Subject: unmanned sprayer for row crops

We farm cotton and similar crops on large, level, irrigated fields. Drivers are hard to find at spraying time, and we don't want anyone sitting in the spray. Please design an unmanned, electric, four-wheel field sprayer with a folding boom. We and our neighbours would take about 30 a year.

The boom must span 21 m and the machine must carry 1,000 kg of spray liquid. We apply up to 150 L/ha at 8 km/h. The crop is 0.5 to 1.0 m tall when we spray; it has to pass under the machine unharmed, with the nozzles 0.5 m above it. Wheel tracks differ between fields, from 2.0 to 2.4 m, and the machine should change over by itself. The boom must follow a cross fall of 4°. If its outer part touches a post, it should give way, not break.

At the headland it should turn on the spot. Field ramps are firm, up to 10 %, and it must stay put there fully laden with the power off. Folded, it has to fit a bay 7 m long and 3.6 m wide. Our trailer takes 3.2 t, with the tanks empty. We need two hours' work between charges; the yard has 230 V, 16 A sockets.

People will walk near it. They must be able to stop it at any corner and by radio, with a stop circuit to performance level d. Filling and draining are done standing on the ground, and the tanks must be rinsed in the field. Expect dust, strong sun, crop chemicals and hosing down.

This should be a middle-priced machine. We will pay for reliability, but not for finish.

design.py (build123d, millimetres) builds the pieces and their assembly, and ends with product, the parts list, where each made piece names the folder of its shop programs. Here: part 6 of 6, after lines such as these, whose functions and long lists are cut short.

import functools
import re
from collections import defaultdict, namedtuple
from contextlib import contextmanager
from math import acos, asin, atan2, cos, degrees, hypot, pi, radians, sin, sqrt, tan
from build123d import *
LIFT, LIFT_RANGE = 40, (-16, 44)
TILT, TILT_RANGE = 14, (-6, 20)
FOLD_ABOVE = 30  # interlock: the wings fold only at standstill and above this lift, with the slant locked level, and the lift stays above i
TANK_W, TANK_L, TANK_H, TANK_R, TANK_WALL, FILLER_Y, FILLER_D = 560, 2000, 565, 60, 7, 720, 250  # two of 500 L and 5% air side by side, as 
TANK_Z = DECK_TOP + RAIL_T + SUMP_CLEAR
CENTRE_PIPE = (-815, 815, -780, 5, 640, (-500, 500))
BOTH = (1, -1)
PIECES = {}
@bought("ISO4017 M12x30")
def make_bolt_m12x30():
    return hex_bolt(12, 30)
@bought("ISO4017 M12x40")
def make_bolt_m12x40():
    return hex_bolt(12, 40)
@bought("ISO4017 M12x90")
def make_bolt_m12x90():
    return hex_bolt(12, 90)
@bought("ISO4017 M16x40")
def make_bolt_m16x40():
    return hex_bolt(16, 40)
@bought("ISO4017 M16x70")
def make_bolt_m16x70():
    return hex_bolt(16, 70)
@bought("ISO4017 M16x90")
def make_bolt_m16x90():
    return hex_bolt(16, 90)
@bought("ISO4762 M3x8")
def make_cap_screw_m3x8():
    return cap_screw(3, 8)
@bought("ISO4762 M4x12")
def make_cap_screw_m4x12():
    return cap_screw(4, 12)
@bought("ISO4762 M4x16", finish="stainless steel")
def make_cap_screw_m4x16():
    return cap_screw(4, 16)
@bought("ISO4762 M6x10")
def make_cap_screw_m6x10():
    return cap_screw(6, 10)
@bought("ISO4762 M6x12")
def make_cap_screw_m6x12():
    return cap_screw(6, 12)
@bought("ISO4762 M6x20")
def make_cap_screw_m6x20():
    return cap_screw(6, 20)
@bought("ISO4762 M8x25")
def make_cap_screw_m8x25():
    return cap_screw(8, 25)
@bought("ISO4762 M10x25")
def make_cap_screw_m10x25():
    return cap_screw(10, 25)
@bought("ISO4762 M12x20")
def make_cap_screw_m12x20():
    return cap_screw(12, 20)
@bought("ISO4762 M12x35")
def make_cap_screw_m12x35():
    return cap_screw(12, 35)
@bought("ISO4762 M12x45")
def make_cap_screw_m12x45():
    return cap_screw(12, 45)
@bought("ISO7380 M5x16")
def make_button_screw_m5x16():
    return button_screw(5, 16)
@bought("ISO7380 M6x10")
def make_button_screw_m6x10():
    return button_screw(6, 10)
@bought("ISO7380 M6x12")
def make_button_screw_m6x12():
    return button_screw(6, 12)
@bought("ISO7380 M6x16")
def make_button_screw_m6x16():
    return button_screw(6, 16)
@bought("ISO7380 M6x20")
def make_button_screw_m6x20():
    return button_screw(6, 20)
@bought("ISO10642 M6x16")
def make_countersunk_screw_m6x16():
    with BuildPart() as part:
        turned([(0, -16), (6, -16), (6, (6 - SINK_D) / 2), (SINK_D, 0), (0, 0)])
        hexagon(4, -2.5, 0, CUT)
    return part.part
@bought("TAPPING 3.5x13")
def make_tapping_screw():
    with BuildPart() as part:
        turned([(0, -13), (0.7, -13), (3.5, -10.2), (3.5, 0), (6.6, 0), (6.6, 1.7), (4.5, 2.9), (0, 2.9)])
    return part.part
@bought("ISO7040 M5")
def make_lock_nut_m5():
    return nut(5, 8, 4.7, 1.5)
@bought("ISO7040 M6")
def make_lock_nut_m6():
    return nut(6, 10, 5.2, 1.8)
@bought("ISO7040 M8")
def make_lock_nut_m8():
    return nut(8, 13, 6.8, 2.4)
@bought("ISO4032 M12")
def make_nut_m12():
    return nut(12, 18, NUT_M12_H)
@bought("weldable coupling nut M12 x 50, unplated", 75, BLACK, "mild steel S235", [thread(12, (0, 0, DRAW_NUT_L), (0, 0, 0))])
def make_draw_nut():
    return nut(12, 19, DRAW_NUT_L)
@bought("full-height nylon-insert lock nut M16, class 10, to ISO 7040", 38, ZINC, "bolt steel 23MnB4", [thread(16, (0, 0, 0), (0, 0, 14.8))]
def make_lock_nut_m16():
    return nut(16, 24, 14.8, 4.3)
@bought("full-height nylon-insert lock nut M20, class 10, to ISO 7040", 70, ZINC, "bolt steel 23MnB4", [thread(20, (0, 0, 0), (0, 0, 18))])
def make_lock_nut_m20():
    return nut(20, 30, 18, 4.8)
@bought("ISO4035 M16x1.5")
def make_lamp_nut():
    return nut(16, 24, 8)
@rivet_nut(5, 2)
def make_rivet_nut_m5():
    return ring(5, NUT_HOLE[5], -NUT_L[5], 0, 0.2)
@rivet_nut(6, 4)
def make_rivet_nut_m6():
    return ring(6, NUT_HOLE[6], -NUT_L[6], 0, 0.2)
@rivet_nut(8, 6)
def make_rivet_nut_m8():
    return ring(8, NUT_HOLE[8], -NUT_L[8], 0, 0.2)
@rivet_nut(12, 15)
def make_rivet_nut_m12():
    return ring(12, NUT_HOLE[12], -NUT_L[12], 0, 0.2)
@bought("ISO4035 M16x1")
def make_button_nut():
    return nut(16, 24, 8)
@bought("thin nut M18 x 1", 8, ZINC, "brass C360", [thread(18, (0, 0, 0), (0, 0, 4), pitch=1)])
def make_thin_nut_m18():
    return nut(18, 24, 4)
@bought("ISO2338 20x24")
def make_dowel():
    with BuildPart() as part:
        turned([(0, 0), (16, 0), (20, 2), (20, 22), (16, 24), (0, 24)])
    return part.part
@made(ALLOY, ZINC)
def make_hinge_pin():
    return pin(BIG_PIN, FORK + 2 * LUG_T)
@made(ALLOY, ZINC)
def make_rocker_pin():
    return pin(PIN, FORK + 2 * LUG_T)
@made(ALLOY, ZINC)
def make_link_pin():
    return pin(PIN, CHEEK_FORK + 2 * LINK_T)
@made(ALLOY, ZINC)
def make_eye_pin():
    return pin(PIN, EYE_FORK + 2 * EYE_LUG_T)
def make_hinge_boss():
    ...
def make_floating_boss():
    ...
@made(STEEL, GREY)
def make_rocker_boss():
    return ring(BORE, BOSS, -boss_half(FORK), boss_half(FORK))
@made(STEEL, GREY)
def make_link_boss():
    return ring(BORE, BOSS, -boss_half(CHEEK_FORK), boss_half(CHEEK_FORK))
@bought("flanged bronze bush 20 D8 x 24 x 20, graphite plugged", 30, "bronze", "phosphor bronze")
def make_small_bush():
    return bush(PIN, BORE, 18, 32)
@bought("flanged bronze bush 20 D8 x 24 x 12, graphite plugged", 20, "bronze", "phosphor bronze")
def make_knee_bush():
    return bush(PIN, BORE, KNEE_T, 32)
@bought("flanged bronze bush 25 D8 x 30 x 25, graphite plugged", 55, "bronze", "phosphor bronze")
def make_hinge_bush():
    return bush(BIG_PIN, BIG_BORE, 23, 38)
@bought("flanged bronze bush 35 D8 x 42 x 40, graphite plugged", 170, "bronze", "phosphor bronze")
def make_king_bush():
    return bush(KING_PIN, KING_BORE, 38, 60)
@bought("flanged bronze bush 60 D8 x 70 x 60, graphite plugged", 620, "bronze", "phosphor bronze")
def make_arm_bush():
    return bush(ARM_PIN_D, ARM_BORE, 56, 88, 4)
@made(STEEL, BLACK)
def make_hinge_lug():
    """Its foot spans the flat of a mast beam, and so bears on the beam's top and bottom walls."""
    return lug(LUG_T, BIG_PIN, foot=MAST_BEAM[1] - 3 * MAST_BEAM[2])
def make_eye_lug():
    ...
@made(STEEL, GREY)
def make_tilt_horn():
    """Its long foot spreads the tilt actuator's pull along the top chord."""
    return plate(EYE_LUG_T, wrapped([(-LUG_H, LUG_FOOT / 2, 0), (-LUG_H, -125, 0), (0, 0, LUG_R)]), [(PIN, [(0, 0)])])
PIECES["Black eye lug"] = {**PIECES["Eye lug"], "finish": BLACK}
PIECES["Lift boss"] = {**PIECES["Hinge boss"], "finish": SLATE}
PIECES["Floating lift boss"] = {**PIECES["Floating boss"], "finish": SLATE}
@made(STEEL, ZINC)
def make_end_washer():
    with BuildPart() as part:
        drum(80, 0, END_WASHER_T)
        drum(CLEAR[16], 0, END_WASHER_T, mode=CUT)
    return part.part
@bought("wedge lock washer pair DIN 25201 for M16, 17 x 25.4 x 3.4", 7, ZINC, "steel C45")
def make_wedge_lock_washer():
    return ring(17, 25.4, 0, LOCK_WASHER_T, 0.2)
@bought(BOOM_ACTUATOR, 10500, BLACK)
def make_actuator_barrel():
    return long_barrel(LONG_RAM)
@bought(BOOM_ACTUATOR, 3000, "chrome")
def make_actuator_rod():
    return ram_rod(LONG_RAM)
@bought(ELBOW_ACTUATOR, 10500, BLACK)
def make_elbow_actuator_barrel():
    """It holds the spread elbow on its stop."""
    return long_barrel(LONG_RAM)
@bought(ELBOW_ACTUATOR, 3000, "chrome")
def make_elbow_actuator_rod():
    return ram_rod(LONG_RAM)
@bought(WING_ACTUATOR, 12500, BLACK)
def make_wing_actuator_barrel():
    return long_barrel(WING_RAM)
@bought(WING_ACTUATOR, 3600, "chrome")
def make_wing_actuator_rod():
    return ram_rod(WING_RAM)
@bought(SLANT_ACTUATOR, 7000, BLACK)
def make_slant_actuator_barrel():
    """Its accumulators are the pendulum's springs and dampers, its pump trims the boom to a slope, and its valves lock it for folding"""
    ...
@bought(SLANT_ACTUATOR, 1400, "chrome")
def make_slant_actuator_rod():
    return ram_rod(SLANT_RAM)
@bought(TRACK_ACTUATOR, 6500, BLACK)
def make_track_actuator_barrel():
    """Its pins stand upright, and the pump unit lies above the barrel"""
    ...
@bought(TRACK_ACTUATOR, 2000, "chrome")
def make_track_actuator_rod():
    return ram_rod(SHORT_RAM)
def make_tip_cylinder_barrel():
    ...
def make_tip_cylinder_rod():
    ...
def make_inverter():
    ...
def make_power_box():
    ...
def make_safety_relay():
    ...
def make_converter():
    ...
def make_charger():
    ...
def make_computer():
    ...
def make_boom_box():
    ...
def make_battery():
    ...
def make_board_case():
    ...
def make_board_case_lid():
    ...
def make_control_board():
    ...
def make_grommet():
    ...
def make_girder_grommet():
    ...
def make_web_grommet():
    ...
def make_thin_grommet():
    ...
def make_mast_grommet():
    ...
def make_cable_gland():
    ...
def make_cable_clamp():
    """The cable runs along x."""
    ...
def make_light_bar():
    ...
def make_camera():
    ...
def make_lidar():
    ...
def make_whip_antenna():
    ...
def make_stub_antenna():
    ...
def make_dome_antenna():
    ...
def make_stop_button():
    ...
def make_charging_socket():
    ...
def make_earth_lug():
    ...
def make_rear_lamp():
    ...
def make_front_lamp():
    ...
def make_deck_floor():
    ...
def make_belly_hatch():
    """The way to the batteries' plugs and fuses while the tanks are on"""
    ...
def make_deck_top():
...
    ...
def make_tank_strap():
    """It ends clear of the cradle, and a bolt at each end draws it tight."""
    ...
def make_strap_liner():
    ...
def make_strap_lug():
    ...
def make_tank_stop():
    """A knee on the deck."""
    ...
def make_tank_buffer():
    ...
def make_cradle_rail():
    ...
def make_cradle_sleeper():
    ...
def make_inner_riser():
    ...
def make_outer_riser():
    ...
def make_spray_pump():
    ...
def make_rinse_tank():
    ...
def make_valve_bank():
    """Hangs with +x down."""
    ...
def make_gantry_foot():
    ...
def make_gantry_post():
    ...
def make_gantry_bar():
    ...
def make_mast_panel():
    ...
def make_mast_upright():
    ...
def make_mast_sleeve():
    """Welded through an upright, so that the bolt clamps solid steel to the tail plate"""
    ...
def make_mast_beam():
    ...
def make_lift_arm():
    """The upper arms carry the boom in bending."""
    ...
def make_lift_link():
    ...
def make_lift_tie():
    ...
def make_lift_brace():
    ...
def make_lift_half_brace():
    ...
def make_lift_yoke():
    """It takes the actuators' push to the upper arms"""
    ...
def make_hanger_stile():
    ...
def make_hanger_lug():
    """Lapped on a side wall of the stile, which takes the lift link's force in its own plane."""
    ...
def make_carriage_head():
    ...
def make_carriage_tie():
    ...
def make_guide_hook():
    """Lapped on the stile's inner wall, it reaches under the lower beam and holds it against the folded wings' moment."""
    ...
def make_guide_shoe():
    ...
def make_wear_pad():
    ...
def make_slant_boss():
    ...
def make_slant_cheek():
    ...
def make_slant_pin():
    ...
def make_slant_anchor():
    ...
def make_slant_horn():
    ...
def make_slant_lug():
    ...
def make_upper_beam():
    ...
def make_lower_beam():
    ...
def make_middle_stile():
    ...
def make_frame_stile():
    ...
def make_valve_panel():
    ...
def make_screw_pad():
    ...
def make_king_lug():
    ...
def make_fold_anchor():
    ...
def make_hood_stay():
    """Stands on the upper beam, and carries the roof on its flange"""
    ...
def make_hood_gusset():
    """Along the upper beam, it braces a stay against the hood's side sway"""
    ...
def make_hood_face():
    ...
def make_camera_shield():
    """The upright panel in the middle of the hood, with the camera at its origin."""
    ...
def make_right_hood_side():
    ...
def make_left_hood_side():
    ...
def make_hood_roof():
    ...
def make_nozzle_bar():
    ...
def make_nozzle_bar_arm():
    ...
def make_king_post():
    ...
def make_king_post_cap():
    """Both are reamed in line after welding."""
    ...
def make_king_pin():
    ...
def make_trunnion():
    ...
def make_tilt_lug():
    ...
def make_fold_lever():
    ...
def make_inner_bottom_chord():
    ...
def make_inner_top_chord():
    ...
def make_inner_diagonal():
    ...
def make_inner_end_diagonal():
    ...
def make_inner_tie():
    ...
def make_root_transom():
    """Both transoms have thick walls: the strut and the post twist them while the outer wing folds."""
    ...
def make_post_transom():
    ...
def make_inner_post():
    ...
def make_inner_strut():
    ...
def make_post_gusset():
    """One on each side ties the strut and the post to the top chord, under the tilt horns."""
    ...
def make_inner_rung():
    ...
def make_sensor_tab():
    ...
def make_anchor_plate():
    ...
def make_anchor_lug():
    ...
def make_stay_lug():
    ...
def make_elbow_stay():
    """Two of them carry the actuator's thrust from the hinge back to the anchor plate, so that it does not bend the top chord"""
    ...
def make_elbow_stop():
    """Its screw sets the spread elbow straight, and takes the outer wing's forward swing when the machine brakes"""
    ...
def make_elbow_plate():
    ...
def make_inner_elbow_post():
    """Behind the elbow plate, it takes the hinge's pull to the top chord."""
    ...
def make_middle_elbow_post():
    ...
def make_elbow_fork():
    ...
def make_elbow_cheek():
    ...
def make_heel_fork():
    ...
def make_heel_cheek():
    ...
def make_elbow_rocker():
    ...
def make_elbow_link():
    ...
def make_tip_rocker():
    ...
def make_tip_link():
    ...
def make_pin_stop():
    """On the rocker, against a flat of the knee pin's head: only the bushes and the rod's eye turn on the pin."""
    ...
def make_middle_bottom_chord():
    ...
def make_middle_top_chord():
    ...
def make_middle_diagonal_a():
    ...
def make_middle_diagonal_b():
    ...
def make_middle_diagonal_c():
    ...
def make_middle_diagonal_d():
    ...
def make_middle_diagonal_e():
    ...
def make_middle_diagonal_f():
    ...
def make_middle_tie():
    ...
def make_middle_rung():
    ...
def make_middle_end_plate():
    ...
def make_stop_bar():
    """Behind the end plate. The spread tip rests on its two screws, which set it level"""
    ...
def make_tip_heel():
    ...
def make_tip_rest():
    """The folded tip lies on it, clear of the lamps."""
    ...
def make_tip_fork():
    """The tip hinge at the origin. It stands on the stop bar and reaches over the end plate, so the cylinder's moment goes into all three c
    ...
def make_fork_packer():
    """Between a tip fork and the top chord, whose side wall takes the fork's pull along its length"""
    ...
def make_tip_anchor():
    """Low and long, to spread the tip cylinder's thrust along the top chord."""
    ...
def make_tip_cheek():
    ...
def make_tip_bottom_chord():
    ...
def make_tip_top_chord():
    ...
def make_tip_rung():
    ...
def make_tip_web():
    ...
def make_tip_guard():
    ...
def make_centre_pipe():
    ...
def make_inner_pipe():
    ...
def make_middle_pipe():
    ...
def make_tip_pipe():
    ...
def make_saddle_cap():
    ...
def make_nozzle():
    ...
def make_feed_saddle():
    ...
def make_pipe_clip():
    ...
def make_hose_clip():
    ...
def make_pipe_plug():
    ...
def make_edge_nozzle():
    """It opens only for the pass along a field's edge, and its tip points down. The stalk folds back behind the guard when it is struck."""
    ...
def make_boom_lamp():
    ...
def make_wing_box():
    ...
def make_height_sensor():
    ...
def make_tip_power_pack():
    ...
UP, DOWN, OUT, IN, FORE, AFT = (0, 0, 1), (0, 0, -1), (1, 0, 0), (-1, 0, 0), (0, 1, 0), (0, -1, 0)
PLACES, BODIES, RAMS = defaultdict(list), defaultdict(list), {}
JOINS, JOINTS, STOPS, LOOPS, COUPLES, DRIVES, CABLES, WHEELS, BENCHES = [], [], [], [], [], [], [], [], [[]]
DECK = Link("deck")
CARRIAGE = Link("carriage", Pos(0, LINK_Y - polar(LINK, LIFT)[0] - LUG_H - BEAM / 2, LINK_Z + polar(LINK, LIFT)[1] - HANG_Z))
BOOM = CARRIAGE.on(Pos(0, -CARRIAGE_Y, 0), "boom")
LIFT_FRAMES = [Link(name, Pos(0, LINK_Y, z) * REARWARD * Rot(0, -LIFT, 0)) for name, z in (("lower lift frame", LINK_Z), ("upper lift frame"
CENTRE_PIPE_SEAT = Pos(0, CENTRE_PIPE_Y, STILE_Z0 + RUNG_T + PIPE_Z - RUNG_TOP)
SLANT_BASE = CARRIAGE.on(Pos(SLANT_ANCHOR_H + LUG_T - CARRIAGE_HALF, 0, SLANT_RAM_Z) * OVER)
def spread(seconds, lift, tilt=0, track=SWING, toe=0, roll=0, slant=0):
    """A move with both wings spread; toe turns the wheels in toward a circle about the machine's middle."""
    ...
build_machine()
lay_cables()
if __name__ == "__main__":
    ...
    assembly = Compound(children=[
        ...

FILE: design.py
        *[place * make_tip_cylinder_barrel() for place in PLACES["Tip cylinder barrel"]],  # Tip cylinder barrel
        *[place * make_tip_cylinder_rod() for place in PLACES["Tip cylinder rod"]],  # Tip cylinder rod
        *[place * make_inverter() for place in PLACES["Inverter"]],  # Inverter
        *[place * make_power_box() for place in PLACES["Power box"]],  # Power box
        *[place * make_safety_relay() for place in PLACES["Safety relay"]],  # Safety relay
        *[place * make_converter() for place in PLACES["Converter"]],  # Converter
        *[place * make_charger() for place in PLACES["Charger"]],  # Charger
        *[place * make_computer() for place in PLACES["Computer"]],  # Computer
        *[place * make_boom_box() for place in PLACES["Boom box"]],  # Boom box
        *[place * make_battery() for place in PLACES["Battery"]],  # Battery
        *[place * make_board_case() for place in PLACES["Board case"]],  # Board case
        *[place * make_board_case_lid() for place in PLACES["Board case lid"]],  # Board case lid
        *[place * make_control_board() for place in PLACES["Control board"]],  # Control board
        *[place * make_grommet() for place in PLACES["Grommet"]],  # Grommet
        *[place * make_girder_grommet() for place in PLACES["Girder grommet"]],  # Girder grommet
        *[place * make_web_grommet() for place in PLACES["Web grommet"]],  # Web grommet
        *[place * make_thin_grommet() for place in PLACES["Thin grommet"]],  # Thin grommet
        *[place * make_mast_grommet() for place in PLACES["Mast grommet"]],  # Mast grommet
        *[place * make_cable_gland() for place in PLACES["Cable gland"]],  # Cable gland
        *[place * make_cable_clamp() for place in PLACES["Cable clamp"]],  # Cable clamp
        *[place * make_light_bar() for place in PLACES["Light bar"]],  # Light bar
        *[place * make_camera() for place in PLACES["Camera"]],  # Camera
        *[place * make_lidar() for place in PLACES["Lidar"]],  # Lidar
        *[place * make_whip_antenna() for place in PLACES["Whip antenna"]],  # Whip antenna
        *[place * make_stub_antenna() for place in PLACES["Stub antenna"]],  # Stub antenna
        *[place * make_dome_antenna() for place in PLACES["Dome antenna"]],  # Dome antenna
        *[place * make_stop_button() for place in PLACES["Stop button"]],  # Stop button
        *[place * make_charging_socket() for place in PLACES["Charging socket"]],  # Charging socket
        *[place * make_earth_lug() for place in PLACES["Earth lug"]],  # Earth lug
        *[place * make_rear_lamp() for place in PLACES["Rear lamp"]],  # Rear lamp
        *[place * make_front_lamp() for place in PLACES["Front lamp"]],  # Front lamp
        *[place * make_deck_floor() for place in PLACES["Deck floor"]],  # Deck floor
        *[place * make_belly_hatch() for place in PLACES["Belly hatch"]],  # Belly hatch
        *[place * make_deck_top() for place in PLACES["Deck top"]],  # Deck top
        *[place * make_right_girder() for place in PLACES["Right girder"]],  # Right girder

        *[place * make_left_girder() for place in PLACES["Left girder"]],  # Left girder
        *[place * make_cross_plate() for place in PLACES["Cross plate"]],  # Cross plate
        *[place * make_cross_rib() for place in PLACES["Cross rib"]],  # Cross rib
        *[place * make_pivot_eye() for place in PLACES["Pivot eye"]],  # Pivot eye
        *[place * make_cross_web() for place in PLACES["Cross web"]],  # Cross web
        *[place * make_deck_bulkhead() for place in PLACES["Deck bulkhead"]],  # Deck bulkhead
        *[place * make_bulkhead_backer() for place in PLACES["Bulkhead backer"]],  # Bulkhead backer
        *[place * make_battery_bearer() for place in PLACES["Battery bearer"]],  # Battery bearer
        *[place * make_tail_plate() for place in PLACES["Tail plate"]],  # Tail plate
        *[place * make_nose_plate() for place in PLACES["Nose plate"]],  # Nose plate
        *[place * make_pod_wall() for place in PLACES["Pod wall"]],  # Pod wall
        *[place * make_side_door() for place in PLACES["Side door"]],  # Side door
        *[place * make_isolator_door() for place in PLACES["Isolator door"]],  # Isolator door
        *[place * make_door_gasket() for place in PLACES["Door gasket"]],  # Door gasket
        *[place * make_deck_lid() for place in PLACES["Deck lid"]],  # Deck lid
        *[place * make_lid_gasket() for place in PLACES["Lid gasket"]],  # Lid gasket
        *[place * make_arm_floor() for place in PLACES["Arm floor"]],  # Arm floor
        *[place * make_arm_roof() for place in PLACES["Arm roof"]],  # Arm roof
        *[place * make_arm_web() for place in PLACES["Arm web"]],  # Arm web
        *[place * make_arm_side() for place in PLACES["Arm side"]],  # Arm side
        *[place * make_arm_bulkhead() for place in PLACES["Arm bulkhead"]],  # Arm bulkhead
        *[place * make_reducer_seat() for place in PLACES["Reducer seat"]],  # Reducer seat
        *[place * make_arm_lever() for place in PLACES["Arm lever"]],  # Arm lever
        *[place * make_arm_boss() for place in PLACES["Arm boss"]],  # Arm boss
        *[place * make_arm_pin() for place in PLACES["Arm pin"]],  # Arm pin
        *[place * make_slewing_outer_ring() for place in PLACES["Slewing outer ring"]],  # Slewing outer ring
        *[place * make_slewing_inner_ring() for place in PLACES["Slewing inner ring"]],  # Slewing inner ring
        *[place * make_steering_spacer() for place in PLACES["Steering spacer"]],  # Steering spacer
        *[place * make_steering_gear() for place in PLACES["Steering gear"]],  # Steering gear
        *[place * make_steering_pinion() for place in PLACES["Steering pinion"]],  # Steering pinion
        *[place * make_pinion_washer() for place in PLACES["Pinion washer"]],  # Pinion washer
        *[place * make_steering_reducer() for place in PLACES["Steering reducer"]],  # Steering reducer
        *[place * make_reducer_output() for place in PLACES["Reducer output"]],  # Reducer output
        *[place * make_reducer_input() for place in PLACES["Reducer input"]],  # Reducer input
        *[place * make_steering_motor() for place in PLACES["Steering motor"]],  # Steering motor
        *[place * make_steering_rotor() for place in PLACES["Steering rotor"]],  # Steering rotor
        *[place * make_arm_cover() for place in PLACES["Arm cover"]],  # Arm cover
        *[place * make_motor_cap() for place in PLACES["Motor cap"]],  # Motor cap
        *[place * make_motor_cap_side() for place in PLACES["Motor cap side"]],  # Motor cap side
        *[place * make_leg_web() for place in PLACES["Leg web"]],  # Leg web
        *[place * make_leg_cheek() for place in PLACES["Leg cheek"]],  # Leg cheek
        *[place * make_leg_yoke() for place in PLACES["Leg yoke"]],  # Leg yoke
        *[place * make_bearing_housing() for place in PLACES["Bearing housing"]],  # Bearing housing
        *[place * make_axle() for place in PLACES["Axle"]],  # Axle
        *[place * make_wheel_hub() for place in PLACES["Wheel hub"]],  # Wheel hub
        *[place * make_hub_nut() for place in PLACES["Hub nut"]],  # Hub nut
        *[place * make_hub_key() for place in PLACES["Hub key"]],  # Hub key
        *[place * make_drive_key() for place in PLACES["Drive key"]],  # Drive key
        *[place * make_wheel_bearing_cup() for place in PLACES["Wheel bearing cup"]],  # Wheel bearing cup
        *[place * make_wheel_bearing_cone() for place in PLACES["Wheel bearing cone"]],  # Wheel bearing cone
        *[place * make_hub_seal() for place in PLACES["Hub seal"]],  # Hub seal
        *[place * make_axle_nut() for place in PLACES["Axle nut"]],  # Axle nut
        *[place * make_wheel_gearbox() for place in PLACES["Wheel gearbox"]],  # Wheel gearbox
        *[place * make_gearbox_output() for place in PLACES["Gearbox output"]],  # Gearbox output
        *[place * make_gearbox_input() for place in PLACES["Gearbox input"]],  # Gearbox input
        *[place * make_wheel_motor() for place in PLACES["Wheel motor"]],  # Wheel motor
        *[place * make_wheel_rotor() for place in PLACES["Wheel rotor"]],  # Wheel rotor
        *[place * make_rim() for place in PLACES["Rim"]],  # Rim
        *[place * make_tyre() for place in PLACES["Tyre"]],  # Tyre
        *[place * make_wheel_bolt() for place in PLACES["Wheel bolt"]],  # Wheel bolt
        *[place * make_leg_cover() for place in PLACES["Leg cover"]],  # Leg cover
        *[place * make_leg_back_panel() for place in PLACES["Leg back panel"]],  # Leg back panel
        *[place * make_crop_divider() for place in PLACES["Crop divider"]],  # Crop divider
        *[place * make_divider_stay() for place in PLACES["Divider stay"]],  # Divider stay
        *[place * make_divider_foot() for place in PLACES["Divider foot"]],  # Divider foot
        *[place * make_divider_arm() for place in PLACES["Divider arm"]],  # Divider arm
        *[place * make_mitre_plate() for place in PLACES["Mitre plate"]],  # Mitre plate
        *[place * make_divider_post() for place in PLACES["Divider post"]],  # Divider post
        *[place * make_compression_limiter() for place in PLACES["Compression limiter"]],  # Compression limiter
        *[place * make_leg_cap() for place in PLACES["Leg cap"]],  # Leg cap
        *[place * make_ring_shroud() for place in PLACES["Ring shroud"]],  # Ring shroud
        *[place * make_gearbox_guard() for place in PLACES["Gearbox guard"]],  # Gearbox guard
        *[place * make_guard_boss() for place in PLACES["Guard boss"]],  # Guard boss
        *[place * make_tank() for place in PLACES["Tank"]],  # Tank
        *[place * make_tank_lid() for place in PLACES["Tank lid"]],  # Tank lid
        *[place * make_tank_elbow() for place in PLACES["Tank elbow"]],  # Tank elbow
        *[place * make_return_tee() for place in PLACES["Return tee"]],  # Return tee
        *[place * make_suction_tee() for place in PLACES["Suction tee"]],  # Suction tee
        *[place * make_jet_agitator() for place in PLACES["Jet agitator"]],  # Jet agitator
        *[place * make_rinsing_nozzle() for place in PLACES["Rinsing nozzle"]],  # Rinsing nozzle
        *[place * make_level_sensor() for place in PLACES["Level sensor"]],  # Level sensor
        *[place * make_tank_valve() for place in PLACES["Tank valve"]],  # Tank valve
        *[place * make_fill_coupling() for place in PLACES["Fill coupling"]],  # Fill coupling
        *[place * make_tank_strap() for place in PLACES["Tank strap"]],  # Tank strap
        *[place * make_strap_liner() for place in PLACES["Strap liner"]],  # Strap liner
        *[place * make_strap_lug() for place in PLACES["Strap lug"]],  # Strap lug
        *[place * make_tank_stop() for place in PLACES["Tank stop"]],  # Tank stop
        *[place * make_tank_buffer() for place in PLACES["Tank buffer"]],  # Tank buffer
        *[place * make_cradle_rail() for place in PLACES["Cradle rail"]],  # Cradle rail
        *[place * make_cradle_sleeper() for place in PLACES["Cradle sleeper"]],  # Cradle sleeper
        *[place * make_inner_riser() for place in PLACES["Inner riser"]],  # Inner riser
        *[place * make_outer_riser() for place in PLACES["Outer riser"]],  # Outer riser
        *[place * make_spray_pump() for place in PLACES["Spray pump"]],  # Spray pump
        *[place * make_rinse_tank() for place in PLACES["Rinse tank"]],  # Rinse tank
        *[place * make_valve_bank() for place in PLACES["Valve bank"]],  # Valve bank
        *[place * make_gantry_foot() for place in PLACES["Gantry foot"]],  # Gantry foot
        *[place * make_gantry_post() for place in PLACES["Gantry post"]],  # Gantry post
        *[place * make_gantry_bar() for place in PLACES["Gantry bar"]],  # Gantry bar
        *[place * make_mast_panel() for place in PLACES["Mast panel"]],  # Mast panel
        *[place * make_mast_upright() for place in PLACES["Mast upright"]],  # Mast upright
        *[place * make_mast_sleeve() for place in PLACES["Mast sleeve"]],  # Mast sleeve
        *[place * make_mast_beam() for place in PLACES["Mast beam"]],  # Mast beam
        *[place * make_lift_arm() for place in PLACES["Lift arm"]],  # Lift arm
        *[place * make_lift_link() for place in PLACES["Lift link"]],  # Lift link
        *[place * make_lift_tie() for place in PLACES["Lift tie"]],  # Lift tie
        *[place * make_lift_brace() for place in PLACES["Lift brace"]],  # Lift brace
        *[place * make_lift_half_brace() for place in PLACES["Lift half brace"]],  # Lift half brace
        *[place * make_lift_yoke() for place in PLACES["Lift yoke"]],  # Lift yoke
        *[place * make_hanger_stile() for place in PLACES["Hanger stile"]],  # Hanger stile
        *[place * make_hanger_lug() for place in PLACES["Hanger lug"]],  # Hanger lug
        *[place * make_carriage_head() for place in PLACES["Carriage head"]],  # Carriage head
        *[place * make_carriage_tie() for place in PLACES["Carriage tie"]],  # Carriage tie
        *[place * make_guide_hook() for place in PLACES["Guide hook"]],  # Guide hook
        *[place * make_guide_shoe() for place in PLACES["Guide shoe"]],  # Guide shoe
        *[place * make_wear_pad() for place in PLACES["Wear pad"]],  # Wear pad
        *[place * make_slant_boss() for place in PLACES["Slant boss"]],  # Slant boss
        *[place * make_slant_cheek() for place in PLACES["Slant cheek"]],  # Slant cheek
        *[place * make_slant_pin() for place in PLACES["Slant pin"]],  # Slant pin
        *[place * make_slant_anchor() for place in PLACES["Slant anchor"]],  # Slant anchor
        *[place * make_slant_horn() for place in PLACES["Slant horn"]],  # Slant horn
        *[place * make_slant_lug() for place in PLACES["Slant lug"]],  # Slant lug
        *[place * make_upper_beam() for place in PLACES["Upper beam"]],  # Upper beam
        *[place * make_lower_beam() for place in PLACES["Lower beam"]],  # Lower beam
        *[place * make_middle_stile() for place in PLACES["Middle stile"]],  # Middle stile
        *[place * make_frame_stile() for place in PLACES["Frame stile"]],  # Frame stile
        *[place * make_valve_panel() for place in PLACES["Valve panel"]],  # Valve panel
        *[place * make_screw_pad() for place in PLACES["Screw pad"]],  # Screw pad
        *[place * make_king_lug() for place in PLACES["King lug"]],  # King lug
        *[place * make_fold_anchor() for place in PLACES["Fold anchor"]],  # Fold anchor
        *[place * make_hood_stay() for place in PLACES["Hood stay"]],  # Hood stay
        *[place * make_hood_gusset() for place in PLACES["Hood gusset"]],  # Hood gusset
        *[place * make_hood_face() for place in PLACES["Hood face"]],  # Hood face
        *[place * make_camera_shield() for place in PLACES["Camera shield"]],  # Camera shield
        *[place * make_right_hood_side() for place in PLACES["Right hood side"]],  # Right hood side
        *[place * make_left_hood_side() for place in PLACES["Left hood side"]],  # Left hood side
        *[place * make_hood_roof() for place in PLACES["Hood roof"]],  # Hood roof
        *[place * make_nozzle_bar() for place in PLACES["Nozzle bar"]],  # Nozzle bar
        *[place * make_nozzle_bar_arm() for place in PLACES["Nozzle bar arm"]],  # Nozzle bar arm
        *[place * make_king_post() for place in PLACES["King post"]],  # King post
        *[place * make_king_post_cap() for place in PLACES["King post cap"]],  # King post cap
        *[place * make_king_pin() for place in PLACES["King pin"]],  # King pin
        *[place * make_trunnion() for place in PLACES["Trunnion"]],  # Trunnion
        *[place * make_tilt_lug() for place in PLACES["Tilt lug"]],  # Tilt lug
        *[place * make_fold_lever() for place in PLACES["Fold lever"]],  # Fold lever
        *[place * make_inner_bottom_chord() for place in PLACES["Inner bottom chord"]],  # Inner bottom chord
        *[place * make_inner_top_chord() for place in PLACES["Inner top chord"]],  # Inner top chord
        *[place * make_inner_diagonal() for place in PLACES["Inner diagonal"]],  # Inner diagonal
        *[place * make_inner_end_diagonal() for place in PLACES["Inner end diagonal"]],  # Inner end diagonal
        *[place * make_inner_tie() for place in PLACES["Inner tie"]],  # Inner tie
        *[place * make_root_transom() for place in PLACES["Root transom"]],  # Root transom
        *[place * make_post_transom() for place in PLACES["Post transom"]],  # Post transom
        *[place * make_inner_post() for place in PLACES["Inner post"]],  # Inner post
        *[place * make_inner_strut() for place in PLACES["Inner strut"]],  # Inner strut
        *[place * make_post_gusset() for place in PLACES["Post gusset"]],  # Post gusset
        *[place * make_inner_rung() for place in PLACES["Inner rung"]],  # Inner rung
        *[place * make_sensor_tab() for place in PLACES["Sensor tab"]],  # Sensor tab
        *[place * make_anchor_plate() for place in PLACES["Anchor plate"]],  # Anchor plate
        *[place * make_anchor_lug() for place in PLACES["Anchor lug"]],  # Anchor lug
        *[place * make_stay_lug() for place in PLACES["Stay lug"]],  # Stay lug
        *[place * make_elbow_stay() for place in PLACES["Elbow stay"]],  # Elbow stay
        *[place * make_elbow_stop() for place in PLACES["Elbow stop"]],  # Elbow stop
        *[place * make_elbow_plate() for place in PLACES["Elbow plate"]],  # Elbow plate
        *[place * make_inner_elbow_post() for place in PLACES["Inner elbow post"]],  # Inner elbow post
        *[place * make_middle_elbow_post() for place in PLACES["Middle elbow post"]],  # Middle elbow post
        *[place * make_elbow_fork() for place in PLACES["Elbow fork"]],  # Elbow fork
        *[place * make_elbow_cheek() for place in PLACES["Elbow cheek"]],  # Elbow cheek
        *[place * make_heel_fork() for place in PLACES["Heel fork"]],  # Heel fork
        *[place * make_heel_cheek() for place in PLACES["Heel cheek"]],  # Heel cheek
        *[place * make_elbow_rocker() for place in PLACES["Elbow rocker"]],  # Elbow rocker
        *[place * make_elbow_link() for place in PLACES["Elbow link"]],  # Elbow link
        *[place * make_tip_rocker() for place in PLACES["Tip rocker"]],  # Tip rocker
        *[place * make_tip_link() for place in PLACES["Tip link"]],  # Tip link
        *[place * make_pin_stop() for place in PLACES["Pin stop"]],  # Pin stop
        *[place * make_middle_bottom_chord() for place in PLACES["Middle bottom chord"]],  # Middle bottom chord
        *[place * make_middle_top_chord() for place in PLACES["Middle top chord"]],  # Middle top chord
        *[place * make_middle_diagonal_a() for place in PLACES["Middle diagonal a"]],  # Middle diagonal a
        *[place * make_middle_diagonal_b() for place in PLACES["Middle diagonal b"]],  # Middle diagonal b
        *[place * make_middle_diagonal_c() for place in PLACES["Middle diagonal c"]],  # Middle diagonal c
        *[place * make_middle_diagonal_d() for place in PLACES["Middle diagonal d"]],  # Middle diagonal d
        *[place * make_middle_diagonal_e() for place in PLACES["Middle diagonal e"]],  # Middle diagonal e
        *[place * make_middle_diagonal_f() for place in PLACES["Middle diagonal f"]],  # Middle diagonal f
        *[place * make_middle_tie() for place in PLACES["Middle tie"]],  # Middle tie
        *[place * make_middle_rung() for place in PLACES["Middle rung"]],  # Middle rung
        *[place * make_middle_end_plate() for place in PLACES["Middle end plate"]],  # Middle end plate
        *[place * make_stop_bar() for place in PLACES["Stop bar"]],  # Stop bar
        *[place * make_tip_heel() for place in PLACES["Tip heel"]],  # Tip heel
        *[place * make_tip_rest() for place in PLACES["Tip rest"]],  # Tip rest
        *[place * make_tip_fork() for place in PLACES["Tip fork"]],  # Tip fork
        *[place * make_fork_packer() for place in PLACES["Fork packer"]],  # Fork packer
        *[place * make_tip_anchor() for place in PLACES["Tip anchor"]],  # Tip anchor
        *[place * make_tip_cheek() for place in PLACES["Tip cheek"]],  # Tip cheek
        *[place * make_tip_bottom_chord() for place in PLACES["Tip bottom chord"]],  # Tip bottom chord
        *[place * make_tip_top_chord() for place in PLACES["Tip top chord"]],  # Tip top chord
        *[place * make_tip_rung() for place in PLACES["Tip rung"]],  # Tip rung
        *[place * make_tip_web() for place in PLACES["Tip web"]],  # Tip web
        *[place * make_tip_guard() for place in PLACES["Tip guard"]],  # Tip guard
        *[place * make_centre_pipe() for place in PLACES["Centre pipe"]],  # Centre pipe
        *[place * make_inner_pipe() for place in PLACES["Inner pipe"]],  # Inner pipe
        *[place * make_middle_pipe() for place in PLACES["Middle pipe"]],  # Middle pipe
        *[place * make_tip_pipe() for place in PLACES["Tip pipe"]],  # Tip pipe
        *[place * make_saddle_cap() for place in PLACES["Saddle cap"]],  # Saddle cap
        *[place * make_nozzle() for place in PLACES["Nozzle"]],  # Nozzle
        *[place * make_feed_saddle() for place in PLACES["Feed saddle"]],  # Feed saddle
        *[place * make_pipe_clip() for place in PLACES["Pipe clip"]],  # Pipe clip
        *[place * make_hose_clip() for place in PLACES["Hose clip"]],  # Hose clip
        *[place * make_pipe_plug() for place in PLACES["Pipe plug"]],  # Pipe plug
        *[place * make_edge_nozzle() for place in PLACES["Edge nozzle"]],  # Edge nozzle
        *[place * make_boom_lamp() for place in PLACES["Boom lamp"]],  # Boom lamp
        *[place * make_wing_box() for place in PLACES["Wing box"]],  # Wing box
        *[place * make_height_sensor() for place in PLACES["Height sensor"]],  # Height sensor
        *[place * make_tip_power_pack() for place in PLACES["Tip power pack"]],  # Tip power pack
        *[place * make_eye_lug() for place in PLACES["Black eye lug"]],  # Black eye lug
        *[place * make_hinge_boss() for place in PLACES["Lift boss"]],  # Lift boss
        *[place * make_floating_boss() for place in PLACES["Floating lift boss"]],  # Floating lift boss
    ])

    section = BOOM.on(CENTRE_PIPE_SEAT)
    product = {
        "name": "Unmanned field carrier with 21 m folding spray boom",
        "yearly": 30,
        "pieces": PIECES,
        "bodies": BODIES,
        "joins": JOINS,  # welds are MAG fillets, TIG on thin tube and aluminium; screws without a lock nut or lock washer take threadlocker
        "joints": JOINTS,
        "stops": STOPS,
        "loops": LOOPS,
        "couples": COUPLES,
        "drives": DRIVES,

        "rolls": {"along": FORE, "wheels": WHEELS},
        "tools": [{"on": f"Tank-{k}", "at": [s * TANK_W / 2, 0, TANK_Z + TANK_H / 2], "payload_kg": 500} for k, s in enumerate(BOTH, 1)],
        "carries": [{"on": [f"Cradle sleeper-{k}" for k in (1, 2, 3, 4)], "newtons": 10000}],
        # Each entry is a hose, or one sheathed cable that holds both poles and its signal pairs
        # Rails
        #   230 V, 16 A, when parked: charging socket to the fused charger, 2.5 mm2; its earth has its own lug on the right girder
        #   96 V, 560 A, 1120 A peak, not earthed: the front battery feeds the right power box and the rear one the left, each by 70 mm2 through that box's isolator;
        #     a fused 70 mm2 link behind the isolators shares the load and the charger's 35 A. With both isolators off, all outside the batteries' own cables is dead
        #     right box, 400 A, 600 A peak: two corners, pump and converter take 185 A, 355 A peak
        #     left box, 400 A, 600 A peak: two corners and the boom take 243 A, 498 A peak
        #     boom box, 200 A, by 25 mm2 along the lift: 93 A, 178 A peak; each wing box, 60 A, by 10 mm2: 24 A, 44 A peak
        #   24 V, 40 A: the converter, fed behind the isolators and ahead of the contactors, and fused in the power boxes
        #     converter to the power boxes by 10 mm2; boom box, 15.3 A on a 20 A fuse, by a 6 mm2 pair in the cable along the lift, which drops 0.5 V
        #     each wing box, 6.3 A on a 10 A fuse, by a 2.5 mm2 pair in its cable; boom lamps, 3 A at most on a 5 A output, by 1 mm2
        #   3.3 V, 0.5 A: the regulator on each control board
        # Drives, behind a fuse each and two contactors in series
        #   wheel motor, 58 A, 120 A peak: its leg's inverter; 10 mm2 from the power box, coiled over the steering bore between a clamp and a gland, and on to the motor
        #   wheel brake and encoder: the same inverter, by the 8 mm cable
        #   steering motor with brake and encoder, 12 A, 30 A peak: its own driver; 2.5 mm2 from the power box through the arm
        #   track actuator with stroke sensor, 5 A, 10 A peak: its own driver; 2.5 mm2 from the power box
        #   lift and fold actuators, 10 A, 20 A peak, and slant actuator, 5 A, 10 A peak, with stroke sensors: their own drivers; 2.5 mm2 from the boom box
        #   tilt and elbow actuators with stroke sensors, 10 A, 20 A peak, and tip power pack, 4 A: their own drivers; 2.5 mm2 from the wing box
        #   spray pump, 25 A: its own driver; 10 mm2 from the right power box
        # Signals and the other 24 V loads, each fused at 3 A or less, on 0.5 mm2, Ethernet or coaxial cable
        #   four stop buttons, two channels each, and the radio stop on the stub antennas: the safety relay. Each of its channels drops one contactor in both
        #     power boxes and one safe-torque-off input of every inverter; all brakes close. A further contact feeds J2 of the carrier's control board
        #   precharge and light relays in the power boxes: J3 of the carrier's control board; each battery's BMS: the CAN pair in its cable
        #   section valves and flow meters: J3 and the CAN pair of the boom's control board; the left bank's inner valve is spare, and stays shut
        #   lidar, nose camera and hood camera, by Ethernet with their supply, and dome and whip antennas: the computer
        #   hood lights: the boom box; deck lights and level sensors: the power boxes; status lamps: an output of each steering driver
        #   boom lamps, height sensors and the edge nozzle's solenoid: the wing box; the tip cylinder's stroke sensor: its power pack
        "cables": CABLES,
        "order": BENCHES[0],
        "show": [
            spread(2.5, LIFT, TILT),
            spread(1.5, 0),
            spread(2, 0, track=15, roll=3000, slant=2),
            spread(1, FOLD_ABOVE, 5, 15, 47, 3000),
        ],
        "spec": {
            "grams": 2_500_000,
            "volts": 96,
            "flows": [{"of": "water", "bar": 5, "in": section.point(CENTRE_PIPE[4] - 40, 0, 44), "out": section.point(0, 0, -170), "bore": 5}],  # one section of seven
        },
    }
